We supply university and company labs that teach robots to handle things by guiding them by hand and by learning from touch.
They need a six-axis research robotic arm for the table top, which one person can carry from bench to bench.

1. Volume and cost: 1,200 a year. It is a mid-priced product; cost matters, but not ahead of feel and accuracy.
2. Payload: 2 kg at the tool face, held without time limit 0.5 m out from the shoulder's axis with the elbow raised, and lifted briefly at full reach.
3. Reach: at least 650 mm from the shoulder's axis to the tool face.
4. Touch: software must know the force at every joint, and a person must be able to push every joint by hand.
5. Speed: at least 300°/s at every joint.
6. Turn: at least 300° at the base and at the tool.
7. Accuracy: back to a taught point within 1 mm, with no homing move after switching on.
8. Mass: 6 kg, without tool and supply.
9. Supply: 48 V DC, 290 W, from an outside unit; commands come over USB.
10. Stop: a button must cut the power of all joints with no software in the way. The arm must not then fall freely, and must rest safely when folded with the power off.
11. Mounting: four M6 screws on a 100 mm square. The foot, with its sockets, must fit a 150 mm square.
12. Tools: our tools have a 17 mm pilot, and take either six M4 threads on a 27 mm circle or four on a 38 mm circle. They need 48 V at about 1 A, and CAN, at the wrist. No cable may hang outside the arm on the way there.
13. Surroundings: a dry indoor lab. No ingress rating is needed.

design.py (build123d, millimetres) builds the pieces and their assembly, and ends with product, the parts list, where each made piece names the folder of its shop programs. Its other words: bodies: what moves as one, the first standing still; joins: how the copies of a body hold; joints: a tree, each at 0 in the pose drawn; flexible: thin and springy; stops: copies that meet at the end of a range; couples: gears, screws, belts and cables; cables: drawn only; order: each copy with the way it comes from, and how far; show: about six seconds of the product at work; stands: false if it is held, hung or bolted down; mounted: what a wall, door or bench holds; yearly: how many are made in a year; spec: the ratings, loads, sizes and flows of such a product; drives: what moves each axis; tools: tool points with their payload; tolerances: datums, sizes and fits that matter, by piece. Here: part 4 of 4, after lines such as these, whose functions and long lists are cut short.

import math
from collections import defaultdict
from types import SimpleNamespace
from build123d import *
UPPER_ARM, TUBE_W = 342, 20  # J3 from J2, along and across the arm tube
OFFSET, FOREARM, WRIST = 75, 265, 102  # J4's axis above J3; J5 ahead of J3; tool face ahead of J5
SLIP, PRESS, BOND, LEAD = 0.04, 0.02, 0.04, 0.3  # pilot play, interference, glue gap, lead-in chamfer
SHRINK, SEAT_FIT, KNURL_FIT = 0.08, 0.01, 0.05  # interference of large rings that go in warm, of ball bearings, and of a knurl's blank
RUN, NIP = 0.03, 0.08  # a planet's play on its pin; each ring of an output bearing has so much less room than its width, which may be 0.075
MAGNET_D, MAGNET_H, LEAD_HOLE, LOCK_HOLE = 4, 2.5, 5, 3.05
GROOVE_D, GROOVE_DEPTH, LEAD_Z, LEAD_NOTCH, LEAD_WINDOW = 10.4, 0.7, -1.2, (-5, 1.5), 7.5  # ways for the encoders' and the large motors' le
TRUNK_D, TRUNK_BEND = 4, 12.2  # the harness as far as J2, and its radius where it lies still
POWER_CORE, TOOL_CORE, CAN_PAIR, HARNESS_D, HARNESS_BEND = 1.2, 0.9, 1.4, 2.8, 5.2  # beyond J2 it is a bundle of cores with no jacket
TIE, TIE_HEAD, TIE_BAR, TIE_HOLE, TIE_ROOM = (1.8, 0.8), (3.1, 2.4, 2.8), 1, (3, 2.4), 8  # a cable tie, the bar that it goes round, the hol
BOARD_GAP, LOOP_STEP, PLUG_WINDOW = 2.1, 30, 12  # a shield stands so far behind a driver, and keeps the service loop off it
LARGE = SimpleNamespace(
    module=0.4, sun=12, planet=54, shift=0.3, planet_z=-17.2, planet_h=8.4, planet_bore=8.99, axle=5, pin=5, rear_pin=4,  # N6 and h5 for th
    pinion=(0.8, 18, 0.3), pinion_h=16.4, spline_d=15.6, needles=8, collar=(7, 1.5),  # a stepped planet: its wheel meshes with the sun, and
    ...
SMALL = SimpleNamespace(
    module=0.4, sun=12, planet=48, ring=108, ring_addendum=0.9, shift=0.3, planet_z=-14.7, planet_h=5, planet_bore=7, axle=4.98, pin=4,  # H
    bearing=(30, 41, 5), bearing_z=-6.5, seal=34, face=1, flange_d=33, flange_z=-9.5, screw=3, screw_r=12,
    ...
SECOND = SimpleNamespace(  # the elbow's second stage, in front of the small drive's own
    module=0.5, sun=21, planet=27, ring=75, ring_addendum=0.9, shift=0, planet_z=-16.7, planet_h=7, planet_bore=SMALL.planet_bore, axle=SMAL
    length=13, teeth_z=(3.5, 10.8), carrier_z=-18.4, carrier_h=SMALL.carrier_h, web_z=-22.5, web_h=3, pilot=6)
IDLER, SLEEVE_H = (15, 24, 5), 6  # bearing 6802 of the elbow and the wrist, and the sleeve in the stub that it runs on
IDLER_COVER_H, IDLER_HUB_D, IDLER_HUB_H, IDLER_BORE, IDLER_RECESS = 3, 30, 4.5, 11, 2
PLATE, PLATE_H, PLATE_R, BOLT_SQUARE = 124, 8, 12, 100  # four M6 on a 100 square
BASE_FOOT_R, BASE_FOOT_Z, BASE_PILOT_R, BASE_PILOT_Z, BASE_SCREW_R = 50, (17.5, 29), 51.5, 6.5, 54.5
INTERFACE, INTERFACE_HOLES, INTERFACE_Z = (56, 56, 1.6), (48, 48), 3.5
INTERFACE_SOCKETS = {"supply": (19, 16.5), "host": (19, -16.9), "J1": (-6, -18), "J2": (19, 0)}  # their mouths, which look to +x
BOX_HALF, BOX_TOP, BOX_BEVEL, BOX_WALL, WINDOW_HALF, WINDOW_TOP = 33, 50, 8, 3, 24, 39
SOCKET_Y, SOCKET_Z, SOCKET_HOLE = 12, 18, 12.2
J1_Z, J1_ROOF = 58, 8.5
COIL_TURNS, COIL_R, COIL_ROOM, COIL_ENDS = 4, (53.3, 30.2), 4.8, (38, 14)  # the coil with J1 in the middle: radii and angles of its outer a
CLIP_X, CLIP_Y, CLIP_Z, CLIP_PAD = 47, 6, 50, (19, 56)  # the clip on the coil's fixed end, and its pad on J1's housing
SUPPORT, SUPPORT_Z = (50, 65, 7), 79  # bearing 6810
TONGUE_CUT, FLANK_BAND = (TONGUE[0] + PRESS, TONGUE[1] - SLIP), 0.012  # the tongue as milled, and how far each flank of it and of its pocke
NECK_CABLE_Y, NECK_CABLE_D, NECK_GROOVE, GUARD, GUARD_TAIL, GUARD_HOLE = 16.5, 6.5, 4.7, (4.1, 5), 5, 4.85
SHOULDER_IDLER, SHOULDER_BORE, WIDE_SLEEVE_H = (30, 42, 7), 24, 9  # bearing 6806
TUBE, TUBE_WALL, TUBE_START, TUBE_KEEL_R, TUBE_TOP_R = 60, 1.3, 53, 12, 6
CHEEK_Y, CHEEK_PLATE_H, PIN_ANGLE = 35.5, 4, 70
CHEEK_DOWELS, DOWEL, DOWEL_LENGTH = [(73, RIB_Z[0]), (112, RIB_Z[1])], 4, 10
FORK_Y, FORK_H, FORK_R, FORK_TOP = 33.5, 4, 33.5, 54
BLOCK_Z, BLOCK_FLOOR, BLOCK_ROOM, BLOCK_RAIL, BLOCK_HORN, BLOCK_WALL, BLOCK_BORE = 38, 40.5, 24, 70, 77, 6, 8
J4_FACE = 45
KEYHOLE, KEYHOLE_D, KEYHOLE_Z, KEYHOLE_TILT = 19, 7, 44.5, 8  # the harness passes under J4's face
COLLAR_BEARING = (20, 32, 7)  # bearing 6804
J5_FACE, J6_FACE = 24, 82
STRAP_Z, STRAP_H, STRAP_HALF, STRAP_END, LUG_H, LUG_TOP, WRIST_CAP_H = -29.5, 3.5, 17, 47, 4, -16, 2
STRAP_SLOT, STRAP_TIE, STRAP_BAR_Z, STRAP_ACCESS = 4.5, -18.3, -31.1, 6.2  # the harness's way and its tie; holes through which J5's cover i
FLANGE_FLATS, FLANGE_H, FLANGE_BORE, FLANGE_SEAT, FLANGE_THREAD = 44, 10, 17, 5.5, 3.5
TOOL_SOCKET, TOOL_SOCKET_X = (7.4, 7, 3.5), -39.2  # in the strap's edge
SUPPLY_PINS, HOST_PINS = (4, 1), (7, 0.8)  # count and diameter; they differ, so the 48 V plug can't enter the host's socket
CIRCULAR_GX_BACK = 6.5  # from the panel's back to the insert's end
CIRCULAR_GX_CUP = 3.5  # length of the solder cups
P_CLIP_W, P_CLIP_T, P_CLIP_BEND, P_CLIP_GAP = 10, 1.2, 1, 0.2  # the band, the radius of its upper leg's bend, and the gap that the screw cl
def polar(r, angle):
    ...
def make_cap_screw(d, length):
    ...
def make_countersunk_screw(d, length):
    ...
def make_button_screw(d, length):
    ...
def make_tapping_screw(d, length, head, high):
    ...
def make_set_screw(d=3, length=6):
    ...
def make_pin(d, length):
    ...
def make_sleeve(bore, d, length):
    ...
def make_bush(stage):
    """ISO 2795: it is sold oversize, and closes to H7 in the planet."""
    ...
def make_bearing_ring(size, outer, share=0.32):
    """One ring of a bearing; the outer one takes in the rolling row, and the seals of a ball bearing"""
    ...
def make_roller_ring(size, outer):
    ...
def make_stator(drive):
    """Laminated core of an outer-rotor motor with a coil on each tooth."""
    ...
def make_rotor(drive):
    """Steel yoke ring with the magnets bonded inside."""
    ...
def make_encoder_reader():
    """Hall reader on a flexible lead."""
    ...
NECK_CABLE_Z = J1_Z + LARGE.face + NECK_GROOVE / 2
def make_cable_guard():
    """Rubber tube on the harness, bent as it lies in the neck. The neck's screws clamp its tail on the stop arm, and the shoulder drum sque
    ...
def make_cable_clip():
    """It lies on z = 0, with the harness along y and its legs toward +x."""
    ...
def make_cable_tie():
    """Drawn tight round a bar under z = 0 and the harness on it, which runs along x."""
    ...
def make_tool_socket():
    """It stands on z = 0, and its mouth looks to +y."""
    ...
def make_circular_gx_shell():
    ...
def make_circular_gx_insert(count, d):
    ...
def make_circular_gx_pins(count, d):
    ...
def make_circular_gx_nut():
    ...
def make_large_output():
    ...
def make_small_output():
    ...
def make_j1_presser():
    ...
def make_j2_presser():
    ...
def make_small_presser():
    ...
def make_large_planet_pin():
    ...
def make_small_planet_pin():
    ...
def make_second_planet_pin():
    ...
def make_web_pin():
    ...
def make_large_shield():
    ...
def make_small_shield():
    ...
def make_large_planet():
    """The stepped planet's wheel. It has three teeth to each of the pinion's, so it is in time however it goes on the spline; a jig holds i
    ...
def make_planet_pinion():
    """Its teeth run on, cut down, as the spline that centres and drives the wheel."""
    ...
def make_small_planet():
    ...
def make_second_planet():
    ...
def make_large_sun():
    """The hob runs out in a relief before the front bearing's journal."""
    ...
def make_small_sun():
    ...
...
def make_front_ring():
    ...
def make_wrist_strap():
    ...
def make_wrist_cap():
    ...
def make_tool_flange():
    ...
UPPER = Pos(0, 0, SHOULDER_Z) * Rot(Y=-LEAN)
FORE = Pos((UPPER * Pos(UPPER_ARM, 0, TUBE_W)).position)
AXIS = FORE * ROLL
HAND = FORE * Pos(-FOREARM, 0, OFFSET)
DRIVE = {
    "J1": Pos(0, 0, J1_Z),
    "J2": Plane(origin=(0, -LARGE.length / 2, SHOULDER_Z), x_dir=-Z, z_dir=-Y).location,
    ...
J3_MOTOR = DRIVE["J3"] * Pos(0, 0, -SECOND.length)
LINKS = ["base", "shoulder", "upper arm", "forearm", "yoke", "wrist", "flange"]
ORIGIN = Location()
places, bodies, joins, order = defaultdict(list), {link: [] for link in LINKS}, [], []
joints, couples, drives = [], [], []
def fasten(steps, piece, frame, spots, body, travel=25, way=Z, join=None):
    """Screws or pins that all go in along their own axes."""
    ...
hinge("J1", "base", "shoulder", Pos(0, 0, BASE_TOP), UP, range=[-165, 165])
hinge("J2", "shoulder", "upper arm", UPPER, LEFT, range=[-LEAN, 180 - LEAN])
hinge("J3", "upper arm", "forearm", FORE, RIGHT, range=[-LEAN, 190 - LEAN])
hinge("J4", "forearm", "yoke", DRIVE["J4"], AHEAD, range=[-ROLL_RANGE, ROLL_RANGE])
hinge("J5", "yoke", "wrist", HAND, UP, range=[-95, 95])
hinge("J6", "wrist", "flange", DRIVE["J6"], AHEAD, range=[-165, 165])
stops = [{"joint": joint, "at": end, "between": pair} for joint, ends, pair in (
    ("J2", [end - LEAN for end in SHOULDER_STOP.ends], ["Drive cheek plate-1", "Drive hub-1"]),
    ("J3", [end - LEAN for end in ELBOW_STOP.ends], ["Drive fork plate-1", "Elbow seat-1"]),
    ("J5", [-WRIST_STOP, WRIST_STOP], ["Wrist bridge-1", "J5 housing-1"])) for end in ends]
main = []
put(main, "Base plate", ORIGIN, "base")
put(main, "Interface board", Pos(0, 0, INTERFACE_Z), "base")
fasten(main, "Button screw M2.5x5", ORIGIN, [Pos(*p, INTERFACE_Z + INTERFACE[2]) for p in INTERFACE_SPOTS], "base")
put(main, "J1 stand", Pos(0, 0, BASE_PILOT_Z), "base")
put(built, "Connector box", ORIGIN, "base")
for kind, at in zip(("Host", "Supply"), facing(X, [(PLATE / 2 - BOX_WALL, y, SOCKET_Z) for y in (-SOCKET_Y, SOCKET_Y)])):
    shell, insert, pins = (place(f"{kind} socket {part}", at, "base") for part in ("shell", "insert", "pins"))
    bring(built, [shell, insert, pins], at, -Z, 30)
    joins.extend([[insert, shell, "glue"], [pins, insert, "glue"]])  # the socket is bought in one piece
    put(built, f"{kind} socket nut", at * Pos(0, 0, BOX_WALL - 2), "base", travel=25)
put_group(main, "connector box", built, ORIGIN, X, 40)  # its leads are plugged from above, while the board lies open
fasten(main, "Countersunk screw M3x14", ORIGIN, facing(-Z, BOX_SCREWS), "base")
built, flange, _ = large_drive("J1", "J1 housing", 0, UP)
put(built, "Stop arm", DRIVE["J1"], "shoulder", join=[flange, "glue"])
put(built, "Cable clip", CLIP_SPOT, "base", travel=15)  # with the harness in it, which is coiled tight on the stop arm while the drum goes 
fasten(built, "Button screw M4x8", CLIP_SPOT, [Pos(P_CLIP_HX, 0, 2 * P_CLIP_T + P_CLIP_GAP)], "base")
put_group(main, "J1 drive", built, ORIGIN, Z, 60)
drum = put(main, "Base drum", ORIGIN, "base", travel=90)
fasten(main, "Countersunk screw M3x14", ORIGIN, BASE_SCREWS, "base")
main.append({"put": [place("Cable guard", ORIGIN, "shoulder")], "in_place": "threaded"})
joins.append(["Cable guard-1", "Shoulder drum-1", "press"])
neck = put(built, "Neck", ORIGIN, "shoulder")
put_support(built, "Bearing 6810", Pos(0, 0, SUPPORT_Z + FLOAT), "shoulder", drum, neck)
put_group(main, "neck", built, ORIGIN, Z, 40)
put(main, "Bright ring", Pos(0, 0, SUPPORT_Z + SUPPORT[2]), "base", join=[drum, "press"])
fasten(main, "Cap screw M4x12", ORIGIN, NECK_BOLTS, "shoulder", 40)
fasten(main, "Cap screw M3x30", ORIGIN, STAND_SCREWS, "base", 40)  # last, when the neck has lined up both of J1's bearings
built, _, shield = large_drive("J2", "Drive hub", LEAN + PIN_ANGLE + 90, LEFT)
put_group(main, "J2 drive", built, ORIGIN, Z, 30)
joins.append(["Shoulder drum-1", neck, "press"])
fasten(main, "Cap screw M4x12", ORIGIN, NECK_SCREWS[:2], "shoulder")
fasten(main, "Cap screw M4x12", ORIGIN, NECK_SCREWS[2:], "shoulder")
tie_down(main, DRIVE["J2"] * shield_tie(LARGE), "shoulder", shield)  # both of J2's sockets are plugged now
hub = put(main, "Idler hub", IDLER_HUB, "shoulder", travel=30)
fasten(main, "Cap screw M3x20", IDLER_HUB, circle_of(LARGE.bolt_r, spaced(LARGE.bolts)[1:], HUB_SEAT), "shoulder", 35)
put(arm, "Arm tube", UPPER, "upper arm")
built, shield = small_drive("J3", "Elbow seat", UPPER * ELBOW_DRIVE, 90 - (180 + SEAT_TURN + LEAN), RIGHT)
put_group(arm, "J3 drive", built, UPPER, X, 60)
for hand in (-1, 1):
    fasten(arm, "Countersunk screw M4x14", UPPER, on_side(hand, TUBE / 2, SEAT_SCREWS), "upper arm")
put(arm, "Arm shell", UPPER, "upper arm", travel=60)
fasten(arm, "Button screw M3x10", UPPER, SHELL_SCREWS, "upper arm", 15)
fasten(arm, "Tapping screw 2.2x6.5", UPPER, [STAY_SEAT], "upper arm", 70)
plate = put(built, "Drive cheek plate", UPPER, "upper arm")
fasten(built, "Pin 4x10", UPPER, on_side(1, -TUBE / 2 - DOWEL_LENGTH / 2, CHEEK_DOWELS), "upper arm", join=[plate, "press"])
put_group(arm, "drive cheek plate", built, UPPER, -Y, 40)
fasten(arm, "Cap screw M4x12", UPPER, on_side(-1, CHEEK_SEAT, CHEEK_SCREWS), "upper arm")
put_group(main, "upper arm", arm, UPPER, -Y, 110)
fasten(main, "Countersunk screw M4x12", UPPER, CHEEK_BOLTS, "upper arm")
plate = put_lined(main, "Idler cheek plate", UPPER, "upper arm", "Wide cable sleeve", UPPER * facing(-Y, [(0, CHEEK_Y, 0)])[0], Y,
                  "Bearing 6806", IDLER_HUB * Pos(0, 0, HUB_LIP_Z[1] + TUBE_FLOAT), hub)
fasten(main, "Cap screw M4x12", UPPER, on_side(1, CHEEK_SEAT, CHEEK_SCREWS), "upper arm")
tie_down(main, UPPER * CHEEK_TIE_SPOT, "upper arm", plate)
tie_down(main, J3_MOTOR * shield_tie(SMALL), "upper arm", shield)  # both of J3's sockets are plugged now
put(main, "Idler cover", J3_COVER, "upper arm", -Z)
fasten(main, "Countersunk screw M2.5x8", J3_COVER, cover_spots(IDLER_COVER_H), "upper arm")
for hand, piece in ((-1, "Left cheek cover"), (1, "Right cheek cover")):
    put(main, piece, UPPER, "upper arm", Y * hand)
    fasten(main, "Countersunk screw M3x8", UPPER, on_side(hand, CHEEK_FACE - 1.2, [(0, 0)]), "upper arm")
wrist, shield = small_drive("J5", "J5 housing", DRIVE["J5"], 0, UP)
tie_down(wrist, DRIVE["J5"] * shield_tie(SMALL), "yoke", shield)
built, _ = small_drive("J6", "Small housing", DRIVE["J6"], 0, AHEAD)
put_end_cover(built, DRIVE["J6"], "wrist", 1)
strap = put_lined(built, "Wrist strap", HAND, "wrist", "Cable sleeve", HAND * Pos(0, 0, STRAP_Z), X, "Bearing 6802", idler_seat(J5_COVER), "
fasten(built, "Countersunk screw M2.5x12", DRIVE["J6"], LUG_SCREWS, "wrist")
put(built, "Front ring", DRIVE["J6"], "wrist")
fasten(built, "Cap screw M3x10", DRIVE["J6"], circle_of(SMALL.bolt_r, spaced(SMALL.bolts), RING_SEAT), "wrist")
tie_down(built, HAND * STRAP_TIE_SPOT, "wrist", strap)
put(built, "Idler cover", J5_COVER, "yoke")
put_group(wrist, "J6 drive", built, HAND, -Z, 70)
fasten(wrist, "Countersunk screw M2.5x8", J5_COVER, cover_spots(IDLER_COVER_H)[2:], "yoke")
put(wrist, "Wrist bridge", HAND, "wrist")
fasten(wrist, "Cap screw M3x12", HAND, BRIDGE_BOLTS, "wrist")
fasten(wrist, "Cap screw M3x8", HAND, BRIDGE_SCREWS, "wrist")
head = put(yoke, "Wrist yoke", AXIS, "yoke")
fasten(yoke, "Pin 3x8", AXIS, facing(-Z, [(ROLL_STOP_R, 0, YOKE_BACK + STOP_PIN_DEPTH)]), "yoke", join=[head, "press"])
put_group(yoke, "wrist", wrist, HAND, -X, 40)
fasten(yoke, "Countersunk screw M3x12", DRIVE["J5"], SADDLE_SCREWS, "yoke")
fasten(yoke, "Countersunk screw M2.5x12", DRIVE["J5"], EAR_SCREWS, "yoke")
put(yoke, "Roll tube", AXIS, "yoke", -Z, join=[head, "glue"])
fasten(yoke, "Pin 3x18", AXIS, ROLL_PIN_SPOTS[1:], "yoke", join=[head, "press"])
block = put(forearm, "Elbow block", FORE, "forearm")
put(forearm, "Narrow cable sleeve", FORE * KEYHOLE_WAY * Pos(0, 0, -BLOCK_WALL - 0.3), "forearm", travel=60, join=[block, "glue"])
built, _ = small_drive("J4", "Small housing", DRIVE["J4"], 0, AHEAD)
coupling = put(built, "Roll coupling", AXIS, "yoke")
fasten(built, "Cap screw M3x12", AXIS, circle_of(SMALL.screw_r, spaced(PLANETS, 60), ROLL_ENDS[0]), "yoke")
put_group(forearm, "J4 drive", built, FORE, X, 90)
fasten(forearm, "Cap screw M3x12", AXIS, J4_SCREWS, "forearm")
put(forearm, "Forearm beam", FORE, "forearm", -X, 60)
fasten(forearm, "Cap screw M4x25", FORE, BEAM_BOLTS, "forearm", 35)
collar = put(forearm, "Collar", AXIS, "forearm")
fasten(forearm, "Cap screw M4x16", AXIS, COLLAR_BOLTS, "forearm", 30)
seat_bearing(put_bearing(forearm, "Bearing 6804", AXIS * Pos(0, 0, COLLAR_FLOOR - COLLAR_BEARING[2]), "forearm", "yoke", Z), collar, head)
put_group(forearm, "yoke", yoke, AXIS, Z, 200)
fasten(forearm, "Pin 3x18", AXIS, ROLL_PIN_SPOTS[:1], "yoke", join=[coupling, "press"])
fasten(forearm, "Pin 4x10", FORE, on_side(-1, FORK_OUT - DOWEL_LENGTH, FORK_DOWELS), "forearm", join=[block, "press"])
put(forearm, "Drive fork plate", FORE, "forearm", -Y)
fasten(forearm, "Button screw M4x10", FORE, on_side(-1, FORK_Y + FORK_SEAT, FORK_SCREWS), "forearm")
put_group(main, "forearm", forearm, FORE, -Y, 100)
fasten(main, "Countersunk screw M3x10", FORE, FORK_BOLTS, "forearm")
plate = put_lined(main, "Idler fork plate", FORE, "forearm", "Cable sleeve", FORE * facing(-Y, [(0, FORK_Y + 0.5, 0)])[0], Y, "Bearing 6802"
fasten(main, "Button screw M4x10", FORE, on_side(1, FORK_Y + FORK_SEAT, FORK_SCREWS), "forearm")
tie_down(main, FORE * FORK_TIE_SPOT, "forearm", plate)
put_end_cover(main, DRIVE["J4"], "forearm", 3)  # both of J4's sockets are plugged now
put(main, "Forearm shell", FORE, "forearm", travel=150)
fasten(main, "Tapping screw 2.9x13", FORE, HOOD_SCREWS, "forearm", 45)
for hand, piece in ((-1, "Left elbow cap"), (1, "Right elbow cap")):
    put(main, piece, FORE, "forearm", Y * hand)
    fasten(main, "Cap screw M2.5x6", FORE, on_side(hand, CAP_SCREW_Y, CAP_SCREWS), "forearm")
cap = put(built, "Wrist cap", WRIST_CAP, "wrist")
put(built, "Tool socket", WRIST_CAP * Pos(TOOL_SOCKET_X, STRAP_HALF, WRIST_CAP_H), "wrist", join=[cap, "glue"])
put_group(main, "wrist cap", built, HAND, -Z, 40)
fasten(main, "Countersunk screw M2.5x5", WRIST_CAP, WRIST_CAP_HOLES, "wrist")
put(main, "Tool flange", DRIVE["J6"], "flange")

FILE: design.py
fasten(main, "Cap screw M5x12", DRIVE["J6"], [Pos(0, 0, SMALL.face + FLANGE_SEAT)], "flange", 30)
order += main

# ---- Electrics ----
# Rails
#   48 V, 6 A and 10 A peak, from a mains unit outside to the supply socket, two pins a pole. That unit has the earth, and a shunt regulator
#     for what braking gives back. The interface board fuses the rail (8 A), clamps it, switches it and passes it to J1 and to J2, on two
#     contacts and two cores of 0.5 mm2 a pole. J2's driver fuses it again (4 A) for J3 to J6: one contact and one core of 0.35 mm2 a pole.
#   3.3 V, 0.1 A, made from 48 V ahead of the switch, for the bridge from the host's USB, at the second socket, to CAN.
#   12 V, 0.1 A and 3.3 V, 0.1 A: made from 48 V on each driver, for its gates, controller, CAN and encoders.
#   The tool has 48 V and CAN at the socket in the wrist's strap. A limiter on J6's driver holds it to about 1 A, and cuts off a short in 3 ms.
#     Its lead has a plug of 1.5 mm pitch on that driver, and the harness one of 2 mm, so they can't be swapped.
# Stop: the latching button has two opening contacts, on three pins of the host socket. Each holds one of two transistors on, which stand in
#   series in the rail of all drives; either cuts it, with no firmware in the way, and so does a broken wire or a short to the return.
#   The bridge reads both contacts and the rail, and lets no drive start while they disagree.
#   Unless both contacts are shut and the supply is there, a third transistor shorts the drives' rail 0.1 s later, from a store of its own.
#   It is thrown fully on at once, so that the energy of a fast arm goes into the windings.
#   The motors then brake through their bridges' diodes, and the arm sinks onto the table or its stops: J2 at 2 rad/s at most, J3 at 0.9.
#   A driver that is too hot or loses CAN shorts its own windings. The arm has no brakes and no fan, and is folded before it is switched off.
# Drivers
#   J1, J2: large driver, 11.3 A rated and 21 A peak a phase, on leads of 1 mm2 that are potted at the stator and in the rear plate.
#   J3 to J6: small driver, 2.8 A and 6 A; each motor's three leads and its thermistor's pair are drawn as one cable
#   Each has a crystal for CAN, the rotor's encoder chip facing the magnet, and the output encoder's flexible lead.
# Harness: 48 V, return, CAN high and low, from socket to socket. At J1 it is a flat coil between a screwed clip and the neck's clamp; it opens
#   and closes by 336 degrees and never bends tighter than 7.5 diameters. Beyond J2 its cores have no jacket. Behind the drivers of J2, J3 and J5
#   they lie in a service loop on a shield, between two ties, which winds up as the joint turns and spares the plugs. They wrap round J4's roll tube.
#   Its contacts go into their latching plugs once it is threaded, and each driver's cover goes on after that. Plugs aren't drawn
#   120 ohms end the bus, in a plug at J1 and on J6's driver.
cables = []


def round_corners(radius, legs):
    """Body, point and direction along corners that are given leg by leg as (body, frame, corners); a fourth number is a corner's own radius."""
    corners = [(body, (frame * Pos(p[:3])).position, (*p, radius)[3]) for body, frame, points in legs for p in points]
    ways = [(b[1] - a[1]).normalized() for a, b in zip(corners, corners[1:])]
    through = [(*corners[0][:2], ways[0])]
    for (body, at, r), before, after in zip(corners[1:], ways, ways[1:]):
        turn = math.radians(before.get_angle(after))
        reach = r * math.tan(turn / 2)
        middle = at + (after - before).normalized() * r * (1 / math.cos(turn / 2) - 1) if turn > 0.6 else None
        for spot in ((at - before * reach, before), (middle, (before + after).normalized()), (at + after * reach, after)):
            if spot[0] is not None and (spot[0] - through[-1][1]).dot(spot[1]) > radius / 20:
                through.append((body, *spot))
    return through + [(*corners[-1][:2], ways[-1])]


def cable(d, finish, through):
    cables.append({"d": d, "finish": finish, "through": [[body, [round(v, 3) for v in at], [round(v, 3) for v in way]] for body, at, way in through]})


def lay(d, finish, *legs):
    cable(d, finish, round_corners(3.05 * d, legs))


def lay_cores(core, *legs):
    """48 V, its return and the twisted CAN pair, each touching the other two."""
    through = round_corners(HARNESS_BEND, legs)
    ups = [Plane((0, 0, 0), z_dir=through[0][2]).x_dir]
    for (_, _, before), (_, _, after) in zip(through, through[1:]):
        ups.append(ups[-1] - (before + after) * (ups[-1].dot(after) / (1 + before.dot(after))))
    rise = math.sqrt((core + CAN_PAIR) ** 2 - core**2) / 2
    for d, finish, across, high in ((core, "red rubber", core / 2, -0.4 * rise), (core, JACKET, -core / 2, -0.4 * rise), (CAN_PAIR, "blue rubber", 0, 0.6 * rise)):
        cable(d, finish, [(body, at + up * high + up.cross(way) * across, way) for (body, at, way), up in zip(through, ups)])


def level(drive, d):
    """Where a cable lies behind a driver."""
    return board_back(drive) - d / 2 - 0.2


def ring_round(r, first, last, z, step=15):
    count = round(abs(last - first) / step)
    return [(*polar(r, first + (last - first) * k / count), z) for k in range(count + 1)]


def spiral(radii, first, last, z):
    """Corners round z, each with the radius that rounds it fully."""
    count = round((last - first) / LOOP_STEP)
    step, reaches = (last - first) / count, [radii[0] + (radii[1] - radii[0]) * (k + 0.5) / count for k in range(count)]
    return [(*polar(r / math.cos(math.radians(step / 2)), first + step * (k + 0.5)), z, r) for k, r in enumerate(reaches)]


def service_loop(drive):
    """From a driver's inner socket up through the shield to its tie, half round the shield, and in to the axis."""
    (mouth, angle), (start, end), tie = drive.sockets[1], drive.loop_r, drive.tie_angle
    low, z, bend = level(drive, HARNESS_D), shield_face(drive) - HARNESS_D / 2 - 0.02, mouth - PLUG_WINDOW + HARNESS_D
    x, y, _ = Vector(polar(start, tie)) + Vector(polar(6.5, tie - 90))
    corners = [(mouth + 0.5, 0, low), (mouth - 1.5, 0, low), (bend, 0, z), (bend, y, z), (x, y, z), *spiral(drive.loop_r, tie, tie + 180, z),
               (*polar(1.03 * end, tie + 195), z), (*polar(0.75 * end, tie + 225), z), (0, 0, z)]
    return [(*(Rot(Z=angle) * Pos(p[:3])).position, *p[3:]) for p in corners]


def out_of_notch(y):
    """From a small driver's inner socket, over the outer one, to the notch in the barrel."""
    r, angle = SMALL.sockets[1]
    return [(*polar(r + 0.5, angle), WRIST_LEVEL), (y / math.tan(math.radians(angle)), y, WRIST_LEVEL - 1.9), (SMALL_MOUTH, y, WRIST_LEVEL - 1.9)]


def lead_run(out, across, back):
    """A lead of a large drive, from the stator through its hole to the driver's back; it lies so far off the middle of the bundle."""
    turn = Rot(Z=LARGE.lead_angle)
    return [tuple((turn * Pos(r, across, z)).position) for r, z in ((LARGE.stator_d / 2 - 1, LEAD_Z + out), (LARGE.bolt_r + out, LEAD_Z + out), (LARGE.bolt_r + out, back))]


JACKET = "black rubber"
BOARD_TOP = INTERFACE_Z + INTERFACE[2]
LARGE_MOUTH, SMALL_MOUTH, WRIST_LEVEL = LARGE.sockets[0][0], SMALL.sockets[0][0], level(SMALL, HARNESS_D)
IN_SLOT = TIE_BAR + HARNESS_D / 2 + 0.02  # from an idler plate's inner face
IN_STRAP, ON_BAR = STRAP_BAR_Z, STRAP_BAR_Z + HARNESS_D / 2 + 0.02
RISER_X, COIL_Z = CLIP_X + P_CLIP_T + TRUNK_D / 2, COIL_FLOOR + TRUNK_D / 2 + 0.05
COIL = spiral(COIL_R, COIL_ENDS[0], COIL_ENDS[1] + 360 * COIL_TURNS, COIL_Z)
COIL[-2:] = [(x, y, z, r) for (x, y, _, r), z in zip(COIL[-2:], ((COIL_Z + NECK_CABLE_Z) / 2, NECK_CABLE_Z))]  # its inner end climbs onto the hub

for y, name, d, drop in ((SOCKET_Y, "supply", 3, 15), (-SOCKET_Y, "host", 2.8, 15)):
    x, row = INTERFACE_SOCKETS[name]
    cups = PLATE / 2 - BOX_WALL - CIRCULAR_GX_BACK - CIRCULAR_GX_CUP
    lay(d, JACKET, ("base", ORIGIN, [(cups, y, SOCKET_Z), (cups - 4, y, SOCKET_Z), (cups - drop, y, BASE_PILOT_Z + 4.3), (x + 4, row, BOARD_TOP + 1.8), (x, row, BOARD_TOP + 1.8)]))

(x, y), low, z = INTERFACE_SOCKETS["J1"], BOARD_TOP + 2.3, J1_Z + level(LARGE, TRUNK_D)
lay(3.5, JACKET, ("base", ORIGIN, [(x, y, low), (x + 4, y, low), (x + 18, -21.6, z), (LARGE_MOUTH + 11, -21.6, z), (LARGE_MOUTH + 11, 0, z), (LARGE_MOUTH, 0, z)]))
x, y = INTERFACE_SOCKETS["J2"]
lay(TRUNK_D, JACKET,
    ("base", ORIGIN, [(x, y, low), (x + 6, y, low), (RISER_X, 0, z), (RISER_X, CLIP_Y, CLIP_Z - P_CLIP_W), (RISER_X, CLIP_Y, COIL_Z), (*polar(COIL_R[0] + 0.9, COIL_ENDS[0] - 10.7), COIL_Z, 22), *COIL[:len(COIL) // 2]]),
    ("shoulder", ORIGIN, [*COIL[len(COIL) // 2:], (COIL_R[1] - 3.2, NECK_CABLE_Y, NECK_CABLE_Z), (0, NECK_CABLE_Y, NECK_CABLE_Z)]),
    ("shoulder", DRIVE["J2"], [(45, 0, -LARGE.length / 2 - NECK_CABLE_Y), (37.5, 0, level(LARGE, 5)), (LARGE_MOUTH, 0, level(LARGE, TRUNK_D))]))
lay_cores(POWER_CORE,
          ("shoulder", DRIVE["J2"], service_loop(LARGE)),
          ("upper arm", UPPER, [*((spot.X, CHEEK_Y + IN_SLOT, spot.Y) for spot in (CHEEK_WAY @ 0.01, CHEEK_WAY @ 0.95)), (TUBE_START + 10, 22, 7), (UPPER_ARM - 50, 22, 8.3)]),
          ("upper arm", J3_MOTOR, [(SMALL_MOUTH + 3, 0.5, WRIST_LEVEL), (SMALL_MOUTH, 0, WRIST_LEVEL)]))
lay_cores(POWER_CORE,
          ("upper arm", J3_MOTOR, service_loop(SMALL)),
          ("forearm", FORE, [*((spot.X, FORK_Y + IN_SLOT, spot.Y) for spot in (FORK_WAY @ 0, FORK_WAY @ 1)), (-J4_FACE - WRIST_LEVEL, 0, BLOCK_FLOOR + 1.6)]),
          ("forearm", DRIVE["J4"], [(SMALL_MOUTH, 0, WRIST_LEVEL)]))
lay_cores(POWER_CORE,
          ("forearm", DRIVE["J4"], out_of_notch(2.4)),
          ("forearm", AXIS, [(OFFSET - BLOCK_FLOOR - 1.8, 3.2, 2.2), (OFFSET - KEYHOLE_Z + 1.3, 0, 53), (11, 0, 62.5), (11, 0, 80)]),
          ("yoke", AXIS, [*((*polar(11.2, angle), s) for angle, s in ((20, 92), (50, 104), (80, 116), (105, 130), (105, 146), (80, 160), (50, 172), (20, 184), (0, 194))), (11, 0, 209), (7.3, 0, 218), (7.3, 0, 232), (17.8, 0, 237.5)]),
          ("yoke", DRIVE["J5"], [(SMALL_MOUTH, 0, WRIST_LEVEL)]))
lay_cores(POWER_CORE,
          ("yoke", DRIVE["J5"], service_loop(SMALL)),
          ("wrist", HAND, [(0, 0, IN_STRAP), *((STRAP_TIE + x, 0, z) for x, z in ((7.5, IN_STRAP), (2.3, ON_BAR), (-2.3, ON_BAR), (-7.5, IN_STRAP))), (-J6_FACE - WRIST_LEVEL, 0, IN_STRAP)]),
          ("wrist", DRIVE["J6"], [(SMALL_MOUTH, 0, WRIST_LEVEL)]))
lay_cores(TOOL_CORE,
          ("wrist", DRIVE["J6"], out_of_notch(-2.4)),
          ("wrist", HAND, [(TOOL_SOCKET_X, 3, IN_STRAP), (TOOL_SOCKET_X, STRAP_HALF - TOOL_SOCKET[1], IN_STRAP)]))

for name, body in zip(DRIVE, LINKS):  # each motor's leads, and each output encoder's
    if name in ("J1", "J2"):
        frame, back, (reach, angle) = DRIVE[name], level(LARGE, 1.8), LARGE.motor_pads
        pads = [tuple((Rot(Z=angle) * Pos(reach, k * LARGE.pad_pitch, back)).position) for k in (-2, -1, 0, 1)]
        for pad, d, spot in zip(pads, (0.8, 1.8, 1.8, 1.8), ((0.95, -1.65), (-0.55, -0.92), (1.05, 0), (-0.55, 0.92))):  # the thermistor's pair and the phases
            lay(d, "red rubber", (body, frame, [*lead_run(*spot, back), pad]))
        lay(0.3, "amber plastic", (body, frame * Rot(Z=LARGE.lead_angle), [(26, 0, 1), (33.5, 1, 1)]),
            (body, frame, [*lead_run(0.95, 1.65, back), *ring_round(LARGE.encoder_socket[0] + 8, 45, LARGE.encoder_socket[1], back), (*polar(*LARGE.encoder_socket), back)]))
    else:
        frame, groove, back = J3_MOTOR if name == "J3" else DRIVE[name], SMALL.bore / 2 + GROOVE_DEPTH - 0.15, level(SMALL, 0.3)
        mouth, angle = SMALL.encoder_socket
        lay(2, "red rubber", (body, frame, [(*polar(*SMALL.motor_pads), z) for z in (SMALL.stack_z - SMALL.turns, SMALL.board_z)]))
        lay(0.2, "amber plastic", (body, DRIVE[name], [(20.8, 0, -8.2), (21.6, 0, -7), (groove, 0, -7)]),
            (body, frame, [(groove, 0, SMALL.cup_z - 2), (SMALL.board_d / 2 + 0.4, -3, SMALL.board_z), *ring_round(SMALL.board_d / 2 + 0.1, -11, angle + 10, back),
                           (*polar(mouth + 6, angle + 7), back - 1), (*polar(mouth + 6, angle), back - 1), (*polar(mouth, angle), back - 1)]))


def copies(name, piece):
    return [at * piece for at in places[name]]


if __name__ == "__main__":
    assembly = Compound(children=[
        *copies("Base plate", make_base_plate()),  # Base plate
        *copies("Interface board", make_interface_board()),  # Interface board
        *copies("Button screw M2.5x5", make_button_screw(2.5, 5)),  # Button screw M2.5x5
        *copies("J1 stand", make_j1_stand()),  # J1 stand
        *copies("J1 housing", make_j1_housing()),  # J1 housing
        *copies("Large output flange", make_large_output()),  # Large output flange
        *copies("Large planet pin", make_large_planet_pin()),  # Large planet pin
        *copies("J1 presser ring", make_j1_presser()),  # J1 presser ring
        *copies("J2 presser ring", make_j2_presser()),  # J2 presser ring
        *copies("Large grease shield", make_large_shield()),  # Large grease shield
        *copies("Large encoder ring", make_sleeve(LARGE.encoder[0] + BOND, *LARGE.encoder[1:])),  # Large encoder ring
        *copies("Large roller bearing outer ring", make_roller_ring(LARGE.bearing, True)),  # Large roller bearing outer ring
        *copies("Large roller bearing inner ring", make_roller_ring(LARGE.bearing, False)),  # Large roller bearing inner ring
        *copies("Encoder reader", make_encoder_reader()),  # Encoder reader
        *copies("Stator seat", make_stator_seat()),  # Stator seat
        *copies("Large ring gear", make_large_ring_gear()),  # Large ring gear
        *copies("Countersunk screw M3x8", make_countersunk_screw(3, 8)),  # Countersunk screw M3x8
        *copies("Large planet", make_large_planet()),  # Large planet
        *copies("Planet pinion", make_planet_pinion()),  # Planet pinion
        *copies("Needle bearing", make_sleeve(LARGE.axle + RUN, LARGE.planet_bore + SEAT_FIT, LARGE.needles)),  # Needle bearing
        *copies("Large sun shaft", make_large_sun()),  # Large sun shaft
        *copies("Large rear carrier", make_large_carrier()),  # Large rear carrier
        *copies("Bearing 685 outer ring", make_bearing_ring(LARGE.front_bearing, True)),  # Bearing 685 outer ring
        *copies("Bearing 685 inner ring", make_bearing_ring(LARGE.front_bearing, False)),  # Bearing 685 inner ring
        *copies("Large stator", make_stator(LARGE)),  # Large stator
        *copies("Large rotor hub", make_large_rotor_hub()),  # Large rotor hub
        *copies("Large rotor", make_rotor(LARGE)),  # Large rotor
        *copies("Rear plate", make_rear_plate()),  # Rear plate
        *copies("Bearing 684 outer ring", make_bearing_ring(SMALL.rear_bearing, True)),  # Bearing 684 outer ring
        *copies("Bearing 684 inner ring", make_bearing_ring(SMALL.rear_bearing, False)),  # Bearing 684 inner ring
        *copies("Encoder magnet", make_pin(MAGNET_D, MAGNET_H)),  # Encoder magnet
        *copies("Large driver board", make_large_driver()),  # Large driver board
        *copies("Button screw M2.5x6", make_button_screw(2.5, 6)),  # Button screw M2.5x6
        *copies("Large board shield", make_large_board_shield()),  # Large board shield
        *copies("Button screw M2.5x8", make_button_screw(2.5, 8)),  # Button screw M2.5x8
        *copies("Stop arm", make_stop_arm()),  # Stop arm
        *copies("Cable clip", make_cable_clip()),  # Cable clip
        *copies("Button screw M4x8", make_button_screw(4, 8)),  # Button screw M4x8
        *copies("Cable tie", make_cable_tie()),  # Cable tie
        *copies("Cap screw M3x30", make_cap_screw(3, 30)),  # Cap screw M3x30
        *copies("Base drum", make_base_drum()),  # Base drum
        *copies("Countersunk screw M3x14", make_countersunk_screw(3, 14)),  # Countersunk screw M3x14
        *copies("Connector box", make_connector_box()),  # Connector box
        *copies("Host socket shell", make_circular_gx_shell()),  # Host socket shell
        *copies("Host socket insert", make_circular_gx_insert(*HOST_PINS)),  # Host socket insert
        *copies("Host socket pins", make_circular_gx_pins(*HOST_PINS)),  # Host socket pins
        *copies("Host socket nut", make_circular_gx_nut()),  # Host socket nut
        *copies("Supply socket shell", make_circular_gx_shell()),  # Supply socket shell
        *copies("Supply socket insert", make_circular_gx_insert(*SUPPLY_PINS)),  # Supply socket insert
        *copies("Supply socket pins", make_circular_gx_pins(*SUPPLY_PINS)),  # Supply socket pins
        *copies("Supply socket nut", make_circular_gx_nut()),  # Supply socket nut
        *copies("Bearing 6810 outer ring", make_bearing_ring(SUPPORT, True)),  # Bearing 6810 outer ring
        *copies("Bearing 6810 inner ring", make_bearing_ring(SUPPORT, False)),  # Bearing 6810 inner ring
        *copies("Bright ring", make_bright_ring()),  # Bright ring
        *copies("Neck", make_neck()),  # Neck
        *copies("Cap screw M4x12", make_cap_screw(4, 12)),  # Cap screw M4x12
        *copies("Drive hub", make_drive_hub()),  # Drive hub
        *copies("Shoulder drum", make_shoulder_drum()),  # Shoulder drum
        *copies("Drum skin", make_drum_skin()),  # Drum skin
        *copies("Cap screw M3x8", make_cap_screw(3, 8)),  # Cap screw M3x8
        *copies("Idler hub", make_idler_hub()),  # Idler hub
        *copies("Bearing 6806 outer ring", make_bearing_ring(SHOULDER_IDLER, True)),  # Bearing 6806 outer ring
        *copies("Bearing 6806 inner ring", make_bearing_ring(SHOULDER_IDLER, False)),  # Bearing 6806 inner ring
        *copies("Cap screw M3x20", make_cap_screw(3, 20)),  # Cap screw M3x20
        *copies("Cable guard", make_cable_guard()),  # Cable guard
        *copies("Arm tube", make_arm_tube()),  # Arm tube
        *copies("Elbow seat", make_elbow_seat()),  # Elbow seat
        *copies("Small output flange", make_small_output()),  # Small output flange
        *copies("Second planet pin", make_second_planet_pin()),  # Second planet pin
        *copies("Small presser ring", make_small_presser()),  # Small presser ring
        *copies("Small grease shield", make_small_shield()),  # Small grease shield
        *copies("Small encoder ring", make_sleeve(SMALL.encoder[0] + BOND, *SMALL.encoder[1:])),  # Small encoder ring
        *copies("Small roller bearing outer ring", make_roller_ring(SMALL.bearing, True)),  # Small roller bearing outer ring
        *copies("Small roller bearing inner ring", make_roller_ring(SMALL.bearing, False)),  # Small roller bearing inner ring
        *copies("Clamp washer", make_clamp_washer()),  # Clamp washer
        *copies("Second ring gear", make_second_ring_gear()),  # Second ring gear
        *copies("Second planet", make_second_planet()),  # Second planet
        *copies("Bush 5x7x7", make_bush(SECOND)),  # Bush 5x7x7
        *copies("Small rear carrier", make_small_carrier()),  # Small rear carrier
        *copies("Second sun", make_second_sun()),  # Second sun
        *copies("Second web", make_second_web()),  # Second web
        *copies("Web pin", make_web_pin()),  # Web pin
        *copies("Small ring gear", make_small_ring_gear()),  # Small ring gear
        *copies("Small planet", make_small_planet()),  # Small planet
        *copies("Bush 5x7x5", make_bush(SMALL)),  # Bush 5x7x5
        *copies("Stator cup", make_stator_cup()),  # Stator cup
        *copies("Small sun shaft", make_small_sun()),  # Small sun shaft
        *copies("Small rotor hub", make_small_rotor_hub()),  # Small rotor hub
        *copies("Small rotor", make_rotor(SMALL)),  # Small rotor
        *copies("Bearing 624 outer ring", make_bearing_ring(SMALL.front_bearing, True)),  # Bearing 624 outer ring
        *copies("Bearing 624 inner ring", make_bearing_ring(SMALL.front_bearing, False)),  # Bearing 624 inner ring
        *copies("Small stator", make_stator(SMALL)),  # Small stator
        *copies("Small driver board", make_small_driver()),  # Small driver board
        *copies("Cap screw M2x5", make_cap_screw(2, 5)),  # Cap screw M2x5
        *copies("Tool driver board", make_small_driver()),  # Tool driver board
        *copies("Small board shield", make_small_board_shield()),  # Small board shield
        *copies("Cap screw M2x6", make_cap_screw(2, 6)),  # Cap screw M2x6
        *copies("Set screw M3x6", make_set_screw()),  # Set screw M3x6
        *copies("Idler cover", make_idler_cover()),  # Idler cover
        *copies("Countersunk screw M2.5x8", make_countersunk_screw(2.5, 8)),  # Countersunk screw M2.5x8
        *copies("Bearing 6802 outer ring", make_bearing_ring(IDLER, True)),  # Bearing 6802 outer ring
        *copies("Bearing 6802 inner ring", make_bearing_ring(IDLER, False)),  # Bearing 6802 inner ring
        *copies("Countersunk screw M4x14", make_countersunk_screw(4, 14)),  # Countersunk screw M4x14
        *copies("Arm shell", make_arm_shell()),  # Arm shell
        *copies("Button screw M3x10", make_button_screw(3, 10)),  # Button screw M3x10
        *copies("Tapping screw 2.2x6.5", make_tapping_screw(2.2, 6.5, 4.2, 1.8)),  # Tapping screw 2.2x6.5
        *copies("Drive cheek plate", make_drive_cheek_plate()),  # Drive cheek plate
        *copies("Pin 4x10", make_pin(DOWEL, DOWEL_LENGTH)),  # Pin 4x10
        *copies("Countersunk screw M4x12", make_countersunk_screw(4, 12)),  # Countersunk screw M4x12
        *copies("Idler cheek plate", make_idler_cheek_plate()),  # Idler cheek plate
        *copies("Wide cable sleeve", make_sleeve(SHOULDER_BORE - 2, SHOULDER_BORE - BOND, WIDE_SLEEVE_H)),  # Wide cable sleeve
        *copies("Left cheek cover", make_left_cheek_cover()),  # Left cheek cover
        *copies("Right cheek cover", make_right_cheek_cover()),  # Right cheek cover
        *copies("Wrist yoke", make_wrist_yoke()),  # Wrist yoke
        *copies("Pin 3x8", make_pin(3, 8)),  # Pin 3x8
        *copies("Small housing", make_small_housing()),  # Small housing
        *copies("J5 housing", make_j5_housing()),  # J5 housing
        *copies("Small planet pin", make_small_planet_pin()),  # Small planet pin
        *copies("Countersunk screw M3x12", make_countersunk_screw(3, 12)),  # Countersunk screw M3x12
        *copies("Countersunk screw M2.5x12", make_countersunk_screw(2.5, 12)),  # Countersunk screw M2.5x12
        *copies("Roll tube", make_roll_tube()),  # Roll tube
        *copies("Pin 3x18", make_pin(3, 18)),  # Pin 3x18
        *copies("Elbow block", make_elbow_block()),  # Elbow block
        *copies("Narrow cable sleeve", make_sleeve(KEYHOLE_D - 1, KEYHOLE_D - BOND, 4.5)),  # Narrow cable sleeve
        *copies("End cover", make_end_cover()),  # End cover
        *copies("Roll coupling", make_roll_coupling()),  # Roll coupling
        *copies("Cap screw M3x12", make_cap_screw(3, 12)),  # Cap screw M3x12
        *copies("Forearm beam", make_forearm_beam()),  # Forearm beam
        *copies("Cap screw M4x25", make_cap_screw(4, 25)),  # Cap screw M4x25
        *copies("Collar", make_collar()),  # Collar
        *copies("Cap screw M4x16", make_cap_screw(4, 16)),  # Cap screw M4x16
        *copies("Bearing 6804 outer ring", make_bearing_ring(COLLAR_BEARING, True)),  # Bearing 6804 outer ring
        *copies("Bearing 6804 inner ring", make_bearing_ring(COLLAR_BEARING, False)),  # Bearing 6804 inner ring
        *copies("Drive fork plate", make_drive_fork_plate()),  # Drive fork plate
        *copies("Button screw M4x10", make_button_screw(4, 10)),  # Button screw M4x10
        *copies("Countersunk screw M3x10", make_countersunk_screw(3, 10)),  # Countersunk screw M3x10
        *copies("Idler fork plate", make_idler_fork_plate()),  # Idler fork plate
        *copies("Cable sleeve", make_sleeve(IDLER_BORE - 1, IDLER_BORE - BOND, SLEEVE_H)),  # Cable sleeve
        *copies("Forearm shell", make_forearm_shell()),  # Forearm shell
        *copies("Tapping screw 2.9x13", make_tapping_screw(2.9, 13, 5.5, 2.4)),  # Tapping screw 2.9x13
        *copies("Left elbow cap", make_left_elbow_cap()),  # Left elbow cap
        *copies("Cap screw M2.5x6", make_cap_screw(2.5, 6)),  # Cap screw M2.5x6
        *copies("Right elbow cap", make_right_elbow_cap()),  # Right elbow cap
        *copies("Wrist strap", make_wrist_strap()),  # Wrist strap
        *copies("Front ring", make_front_ring()),  # Front ring
        *copies("Cap screw M3x10", make_cap_screw(3, 10)),  # Cap screw M3x10
        *copies("Wrist bridge", make_wrist_bridge()),  # Wrist bridge
        *copies("Wrist cap", make_wrist_cap()),  # Wrist cap
        *copies("Tool socket", make_tool_socket()),  # Tool socket
        *copies("Countersunk screw M2.5x5", make_countersunk_screw(2.5, 5)),  # Countersunk screw M2.5x5
        *copies("Tool flange", make_tool_flange()),  # Tool flange
        *copies("Cap screw M5x12", make_cap_screw(5, 12)),  # Cap screw M5x12
    ])

AL, STRONG, EXTRUDED = "aluminium 6061-T6", "aluminium 7075-T6", "aluminium 6063-T6"
GEAR, TOUGH, HARD, SHEET = "case-hardening steel 16MnCr5", "alloy steel 42CrMo4", "bearing steel 100Cr6", "aluminium 5052-H32"
BLACK, SATIN, BRIGHT, BARE = "#1f1f21 anodised aluminium", "#96948f anodised aluminium", "aluminium", "aluminium"
GREY, DARK, STEEL = "#8f8e8c paint", "#2c2c2e plastic", "steel"
LARGE_MOTOR = "frameless outer-rotor motor 72 x 17, 48 V, 1.7 N m, 3.2 N m peak, 0.15 N m/A, with thermistor"
SMALL_MOTOR = "frameless outer-rotor motor 43 x 10, 48 V, 0.36 N m, 0.78 N m peak, 0.13 N m/A, with thermistor"
SUPPLY_SOCKET = "GX aviation connector, 12 mm panel socket, 4 pins, 125 V, 5 A"
HOST_SOCKET = "GX aviation connector, 12 mm panel socket, 7 pins, 125 V, 3 A"


def made(folder, material, finish):
    return {"folder": folder, "material": material, "finish": finish}


def bought(name, material, finish, grams):
    return {"bought": name, "material": material, "finish": finish, "grams": grams}


product = {
    "name": "Six-axis force-controlled research arm",
    "yearly": 1200,
    "pieces": {
        "Base plate": made("base_plate", AL, BLACK),
        "Interface board": made("interface_board", "FR4", "green"),
        "J1 stand": made("j1_stand", AL, BARE),
        "J1 housing": made("j1_housing", AL, BARE),
        "Large output flange": made("large_output", STRONG, BARE),
        "Large ring gear": made("large_ring_gear", TOUGH, STEEL),
        "Large planet": made("large_planet", GEAR, STEEL),
        "Large sun shaft": made("large_sun", GEAR, STEEL),
        "Large rear carrier": made("large_carrier", STRONG, BARE),
        "Large rotor hub": made("large_rotor_hub", STRONG, BARE),
        "Rear plate": made("rear_plate", AL, BARE),
        "Large driver board": made("large_driver", "FR4", "green"),
        "Stop arm": made("stop_arm", STRONG, BARE),

        "Base drum": made("base_drum", AL, BLACK),
        "Connector box": made("connector_box", AL, BLACK),
        "Bright ring": made("bright_ring", AL, BRIGHT),
        "Neck": made("neck", AL, BLACK),
        "Drive hub": made("drive_hub", AL, BLACK),
        "Shoulder drum": made("shoulder_drum", AL, BLACK),
        "Drum skin": made("drum_skin", "ABS", DARK),
        "Idler hub": made("idler_hub", AL, BLACK),
        "Arm tube": made("arm_tube", EXTRUDED, BLACK),
        "Elbow seat": made("elbow_seat", AL, BLACK),
        "Small output flange": made("small_output", STRONG, BARE),
        "Clamp washer": made("clamp_washer", "stainless steel 304", STEEL),
        "Second ring gear": made("second_ring_gear", TOUGH, STEEL),
        "Second planet": made("second_planet", GEAR, STEEL),
        "Small rear carrier": made("small_carrier", "stainless steel 304", STEEL),
        "Second sun": made("second_sun", GEAR, STEEL),
        "Second web": made("second_web", TOUGH, STEEL),
        "Small ring gear": made("small_ring_gear", TOUGH, STEEL),
        "Small planet": made("small_planet", GEAR, STEEL),
        "Stator cup": made("stator_cup", AL, BARE),
        "Small sun shaft": made("small_sun", GEAR, STEEL),
        "Small rotor hub": made("small_rotor_hub", STRONG, BARE),
        "Small driver board": made("small_driver", "FR4", "green"),
        "Idler cover": made("idler_cover", AL, BLACK),
        "Arm shell": made("arm_shell", "ABS", GREY),
        "Drive cheek plate": made("drive_cheek_plate", STRONG, BLACK),
        "Idler cheek plate": made("idler_cheek_plate", STRONG, BLACK),
        "Left cheek cover": made("left_cheek_cover", "ABS", GREY),
        "Right cheek cover": made("right_cheek_cover", "ABS", GREY),
        "Wrist yoke": made("wrist_yoke", AL, BLACK),
        "Small housing": made("small_housing", AL, BLACK),
        "Roll tube": made("roll_tube", AL, BARE),
        "Elbow block": made("elbow_block", AL, BLACK),
        "End cover": made("end_cover", AL, BLACK),
        "Roll coupling": made("roll_coupling", AL, BARE),
        "Forearm beam": made("forearm_beam", EXTRUDED, BLACK),
        "Collar": made("collar", AL, BLACK),
        "Drive fork plate": made("drive_fork_plate", STRONG, BLACK),
        "Idler fork plate": made("idler_fork_plate", STRONG, BLACK),
        "Forearm shell": made("forearm_shell", "ABS", GREY),
        "Left elbow cap": made("left_elbow_cap", "ABS", DARK),
        "Right elbow cap": made("right_elbow_cap", "ABS", DARK),
        "Wrist strap": made("wrist_strap", AL, BLACK),
        "Front ring": made("front_ring", AL, SATIN),
        "Wrist bridge": made("wrist_bridge", AL, SATIN),
        "Wrist cap": made("wrist_cap", SHEET, BLACK),
        "Tool flange": made("tool_flange", AL, BLACK),
        "J5 housing": made("j5_housing", AL, BLACK),
        "J1 presser ring": made("j1_presser", AL, BARE),
        "J2 presser ring": made("j2_presser", AL, BARE),
        "Small presser ring": made("small_presser", AL, BARE),
        "Large grease shield": made("large_shield", SHEET, BARE),
        "Small grease shield": made("small_shield", SHEET, BARE),
        "Large planet pin": made("large_planet_pin", HARD, STEEL),
        "Small planet pin": made("small_planet_pin", HARD, STEEL),
        "Second planet pin": made("second_planet_pin", HARD, STEEL),
        "Web pin": made("web_pin", HARD, STEEL),
        "Stator seat": made("stator_seat", AL, BARE),
        "Planet pinion": made("planet_pinion", GEAR, STEEL),
        "Tool driver board": made("tool_driver", "FR4", "green"),
        "Large board shield": made("large_board_shield", "PA6 V0", DARK),
        "Small board shield": made("small_board_shield", "PA6 V0", DARK),
        "Bearing 624 inner ring": {"bought": "BEARING 624"},
        "Bearing 624 outer ring": {"bought": "BEARING 624"},
        "Bearing 6802 inner ring": {"bought": "BEARING 6802"},
        "Bearing 6802 outer ring": {"bought": "BEARING 6802"},
        "Bearing 6804 inner ring": {"bought": "BEARING 6804"},
        "Bearing 6804 outer ring": {"bought": "BEARING 6804"},
        "Bearing 6806 inner ring": bought("ball bearing 6806-2RS, 30 x 42 x 7, 2.9 kN", "bearing steel", STEEL, 9),
        "Bearing 6806 outer ring": bought("ball bearing 6806-2RS, 30 x 42 x 7, 2.9 kN", "bearing steel", STEEL, 15),
        "Bearing 6810 inner ring": bought("ball bearing 6810-2RS, 50 x 65 x 7, 6.1 kN", "bearing steel", STEEL, 21),
        "Bearing 6810 outer ring": bought("ball bearing 6810-2RS, 50 x 65 x 7, 6.1 kN", "bearing steel", STEEL, 30),
        "Bearing 684 inner ring": {"bought": "BEARING 684"},
        "Bearing 684 outer ring": {"bought": "BEARING 684"},
        "Bearing 685 inner ring": {"bought": "BEARING 685"},
        "Bearing 685 outer ring": {"bought": "BEARING 685"},
        "Bush 5x7x5": bought("sintered bronze bush 5 x 7 x 5", "sintered bronze", "bronze", 0.6),
        "Bush 5x7x7": bought("sintered bronze bush 5 x 7 x 7", "sintered bronze", "bronze", 0.9),
        "Button screw M2.5x5": {"bought": "ISO7380 M2.5x5", "finish": "blackened steel"},
        "Button screw M2.5x6": {"bought": "ISO7380 M2.5x6", "finish": "blackened steel"},
        "Button screw M2.5x8": {"bought": "ISO7380 M2.5x8", "finish": "blackened steel"},
        "Button screw M3x10": {"bought": "ISO7380 M3x10", "finish": "blackened steel"},
        "Button screw M4x10": {"bought": "ISO7380 M4x10", "finish": "blackened steel"},
        "Button screw M4x8": {"bought": "ISO7380 M4x8", "finish": "blackened steel"},
        "Cable clip": bought("nylon P-clip for 4 mm cable, 10 wide, M4", "PA6", "white plastic", 0.5),
        "Cable guard": bought("rubber tube 4 x 5, 40 long", "rubber EPDM", "black rubber", 0.3),
        "Cable sleeve": bought("nylon cable bush 10 x 11 x 6", "PA6", "white plastic", 0.1),
        "Cable tie": {**bought("nylon cable tie 1.8 x 71, 35 N", "PA6", "white plastic", 0.05), "flexible": True},
        "Cap screw M2.5x6": {"bought": "ISO4762 M2.5x6", "finish": "blackened steel"},
        "Cap screw M2x5": {"bought": "ISO4762 M2x5", "finish": "blackened steel"},
        "Cap screw M2x6": {"bought": "ISO4762 M2x6", "finish": "blackened steel"},
        "Cap screw M3x10": {"bought": "ISO4762 M3x10", "finish": "blackened steel"},
        "Cap screw M3x12": {"bought": "ISO4762 M3x12", "finish": "blackened steel"},
        "Cap screw M3x20": {"bought": "ISO4762 M3x20", "finish": "blackened steel"},
        "Cap screw M3x30": {"bought": "ISO4762 M3x30", "finish": "blackened steel"},
        "Cap screw M3x8": {"bought": "ISO4762 M3x8", "finish": "blackened steel"},
        "Cap screw M4x12": {"bought": "ISO4762 M4x12", "finish": "blackened steel"},
        "Cap screw M4x16": {"bought": "ISO4762 M4x16", "finish": "blackened steel"},
        "Cap screw M4x25": {"bought": "ISO4762 M4x25", "finish": "blackened steel"},
        "Cap screw M5x12": {"bought": "ISO4762 M5x12", "finish": "blackened steel"},
        "Countersunk screw M2.5x12": {"bought": "ISO10642 M2.5x12", "finish": "blackened steel"},
        "Countersunk screw M2.5x5": {"bought": "ISO10642 M2.5x5", "finish": "blackened steel"},
        "Countersunk screw M2.5x8": {"bought": "ISO10642 M2.5x8", "finish": "blackened steel"},
        "Countersunk screw M3x10": {"bought": "ISO10642 M3x10", "finish": "blackened steel"},
        "Countersunk screw M3x12": {"bought": "ISO10642 M3x12", "finish": "blackened steel"},
        "Countersunk screw M3x14": {"bought": "ISO10642 M3x14", "finish": "blackened steel"},
        "Countersunk screw M3x8": {"bought": "ISO10642 M3x8", "finish": "blackened steel"},
        "Countersunk screw M4x12": {"bought": "ISO10642 M4x12", "finish": "blackened steel"},
        "Countersunk screw M4x14": {"bought": "ISO10642 M4x14", "finish": "blackened steel"},
        "Encoder magnet": bought("diametric encoder magnet 4 x 2.5", "neodymium", "nickel", 0.2),
        "Encoder reader": bought("absolute magnetic encoder reader on flexible lead, 14 bit, 3.3 V", "plastic", "black plastic", 0.08),
        "Host socket insert": bought(HOST_SOCKET, "phenolic", "black plastic", 0.6),
        "Host socket nut": {**bought(HOST_SOCKET, "brass, nickel plated", "nickel", 1), "threads": [{"male": False, "d": 12, "pitch": 1, "from": [0, 0, 2], "to": [0, 0, 4]}]},
        "Host socket pins": bought(HOST_SOCKET, "brass, silver plated", "brass", 0.4),
        "Host socket shell": {**bought(HOST_SOCKET, "zinc alloy, nickel plated", "nickel", 5.2), "threads": [{"male": True, "d": 12, "pitch": 1, "from": [0, 0, 0], "to": [0, 0, 9.5]}]},
        "Large encoder ring": bought("two-track magnetic encoder ring 43 x 45 x 2", "bonded ferrite", "black plastic", 1),
        "Large roller bearing inner ring": bought("crossed roller bearing RAU4005, 40 x 51 x 5, 2.1 kN", "bearing steel", STEEL, 12),
        "Large roller bearing outer ring": bought("crossed roller bearing RAU4005, 40 x 51 x 5, 2.1 kN", "bearing steel", STEEL, 15),
        "Large rotor": bought(LARGE_MOTOR, "steel ring with neodymium magnets", "nickel", 115),
        "Large stator": bought(LARGE_MOTOR, "laminated silicon steel, copper", "copper", 222),
        "Narrow cable sleeve": bought("nylon cable bush 6 x 7 x 4.5", "PA6", "white plastic", 0.05),
        "Needle bearing": bought("drawn cup needle bearing HK0508, 5 x 9 x 8", "bearing steel", STEEL, 1.8),
        "Pin 3x18": {"bought": "hardened dowel pin 3 m6 x 18, steel, ISO 8734", "material": "hardened steel", "finish": STEEL},
        "Pin 3x8": {"bought": "hardened dowel pin 3 m6 x 8, steel, ISO 8734", "material": "hardened steel", "finish": STEEL},
        "Pin 4x10": {"bought": "hardened dowel pin 4 m6 x 10, steel, ISO 8734", "material": "hardened steel", "finish": STEEL},
        "Set screw M3x6": {"bought": "ISO4026 M3x6", "finish": "blackened steel"},
        "Small encoder ring": bought("two-track magnetic encoder ring 33 x 35 x 2", "bonded ferrite", "black plastic", 0.7),
        "Small roller bearing inner ring": bought("crossed roller bearing RAU3005, 30 x 41 x 5, 1.9 kN", "bearing steel", STEEL, 9),
        "Small roller bearing outer ring": bought("crossed roller bearing RAU3005, 30 x 41 x 5, 1.9 kN", "bearing steel", STEEL, 12),
        "Small rotor": bought(SMALL_MOTOR, "steel ring with neodymium magnets", "nickel", 35),
        "Small stator": bought(SMALL_MOTOR, "laminated silicon steel, copper", "copper", 93),
        "Supply socket insert": bought(SUPPLY_SOCKET, "phenolic", "black plastic", 0.6),
        "Supply socket nut": {**bought(SUPPLY_SOCKET, "brass, nickel plated", "nickel", 1), "threads": [{"male": False, "d": 12, "pitch": 1, "from": [0, 0, 2], "to": [0, 0, 4]}]},
        "Supply socket pins": bought(SUPPLY_SOCKET, "brass, silver plated", "brass", 0.4),
        "Supply socket shell": {**bought(SUPPLY_SOCKET, "zinc alloy, nickel plated", "nickel", 5.2), "threads": [{"male": True, "d": 12, "pitch": 1, "from": [0, 0, 0], "to": [0, 0, 9.5]}]},
        "Tapping screw 2.2x6.5": {"bought": "TAPPING 2.2x6.5", "finish": "blackened steel"},
        "Tapping screw 2.9x13": {"bought": "TAPPING 2.9x13", "finish": "blackened steel"},
        "Tool socket": bought("latching socket, 4 poles, 1.25 pitch, 60 V, 2 A", "PA6", "black plastic", 0.2),
        "Wide cable sleeve": bought("nylon cable bush 22 x 24 x 9", "PA6", "white plastic", 0.7),
    },
    "bodies": bodies,
    "joins": joins,
    "joints": joints,
    "stops": stops,
    "couples": couples,
    "drives": drives,
    "tools": [{"on": "Tool flange-1", "at": list((HAND * Pos(-WRIST, 0, 0)).position), "payload_kg": 2}],
    "tolerances": {  # the journals on which the support bearings' inner rings are tight, the flanks of the shoulder's tongue and its pocket, and the shrink fit that runs warm
        "Neck": {"features": [{"at": [-SUPPORT[0] / 2, 0, SUPPORT_Z + SUPPORT[2] / 2], "size": [0, 0.02]}, *({"at": at, "place": FLANK_BAND} for at in POCKET_FLANKS)]},
        "Shoulder drum": {"features": [{"at": at, "place": FLANK_BAND} for at in TONGUE_FLANKS]},
        "Large ring gear": {"features": [{"at": [(LARGE.ring_d + SHRINK) / 2, 0, LARGE.ring_h / 2], "size": [-0.02, 0]}]},
        "Idler cheek plate": {"features": [{"at": [-SHOULDER_IDLER[0] / 2, CHEEK_Y - SHOULDER_IDLER[2] / 2, 0], "size": [0, 0.025]}]},
        "Idler fork plate": {"features": [{"at": [IDLER[0] / 2, FORK_Y - IDLER[2] / 2, 0], "size": [0, 0.02]}]},
        "Wrist strap": {"features": [{"at": [IDLER[0] / 2, 0, STRAP_Z + IDLER[2] / 2], "size": [0, 0.02]}]},
    },
    "cables": cables,
    "order": order,
    "stands": False,
    "mounted": ["Base plate-1"],
    "show": [
        {"move": {"J1": -45, "J2": 55, "J3": 35, "J4": 90, "J5": -65}, "seconds": 1.5},
        {"move": {"J2": 72, "J3": 35, "J5": -50, "J6": 90}, "seconds": 0.8},
        {"move": {"J1": 10, "J2": 45, "J3": 65, "J5": 10, "J6": 0}, "seconds": 1.2},
        {"move": {"J1": 125, "J2": 72, "J3": 35, "J5": -50, "J6": -90}, "seconds": 1.5},
        {"move": {"J1": 0, "J2": 0, "J3": 0, "J4": 0, "J5": 0, "J6": 0}, "seconds": 1.5},
    ],
    "spec": {"grams": 6000, "volts": 48, "watts": 290, "mates": [["Base plate-1", "holes 100"]]},
}
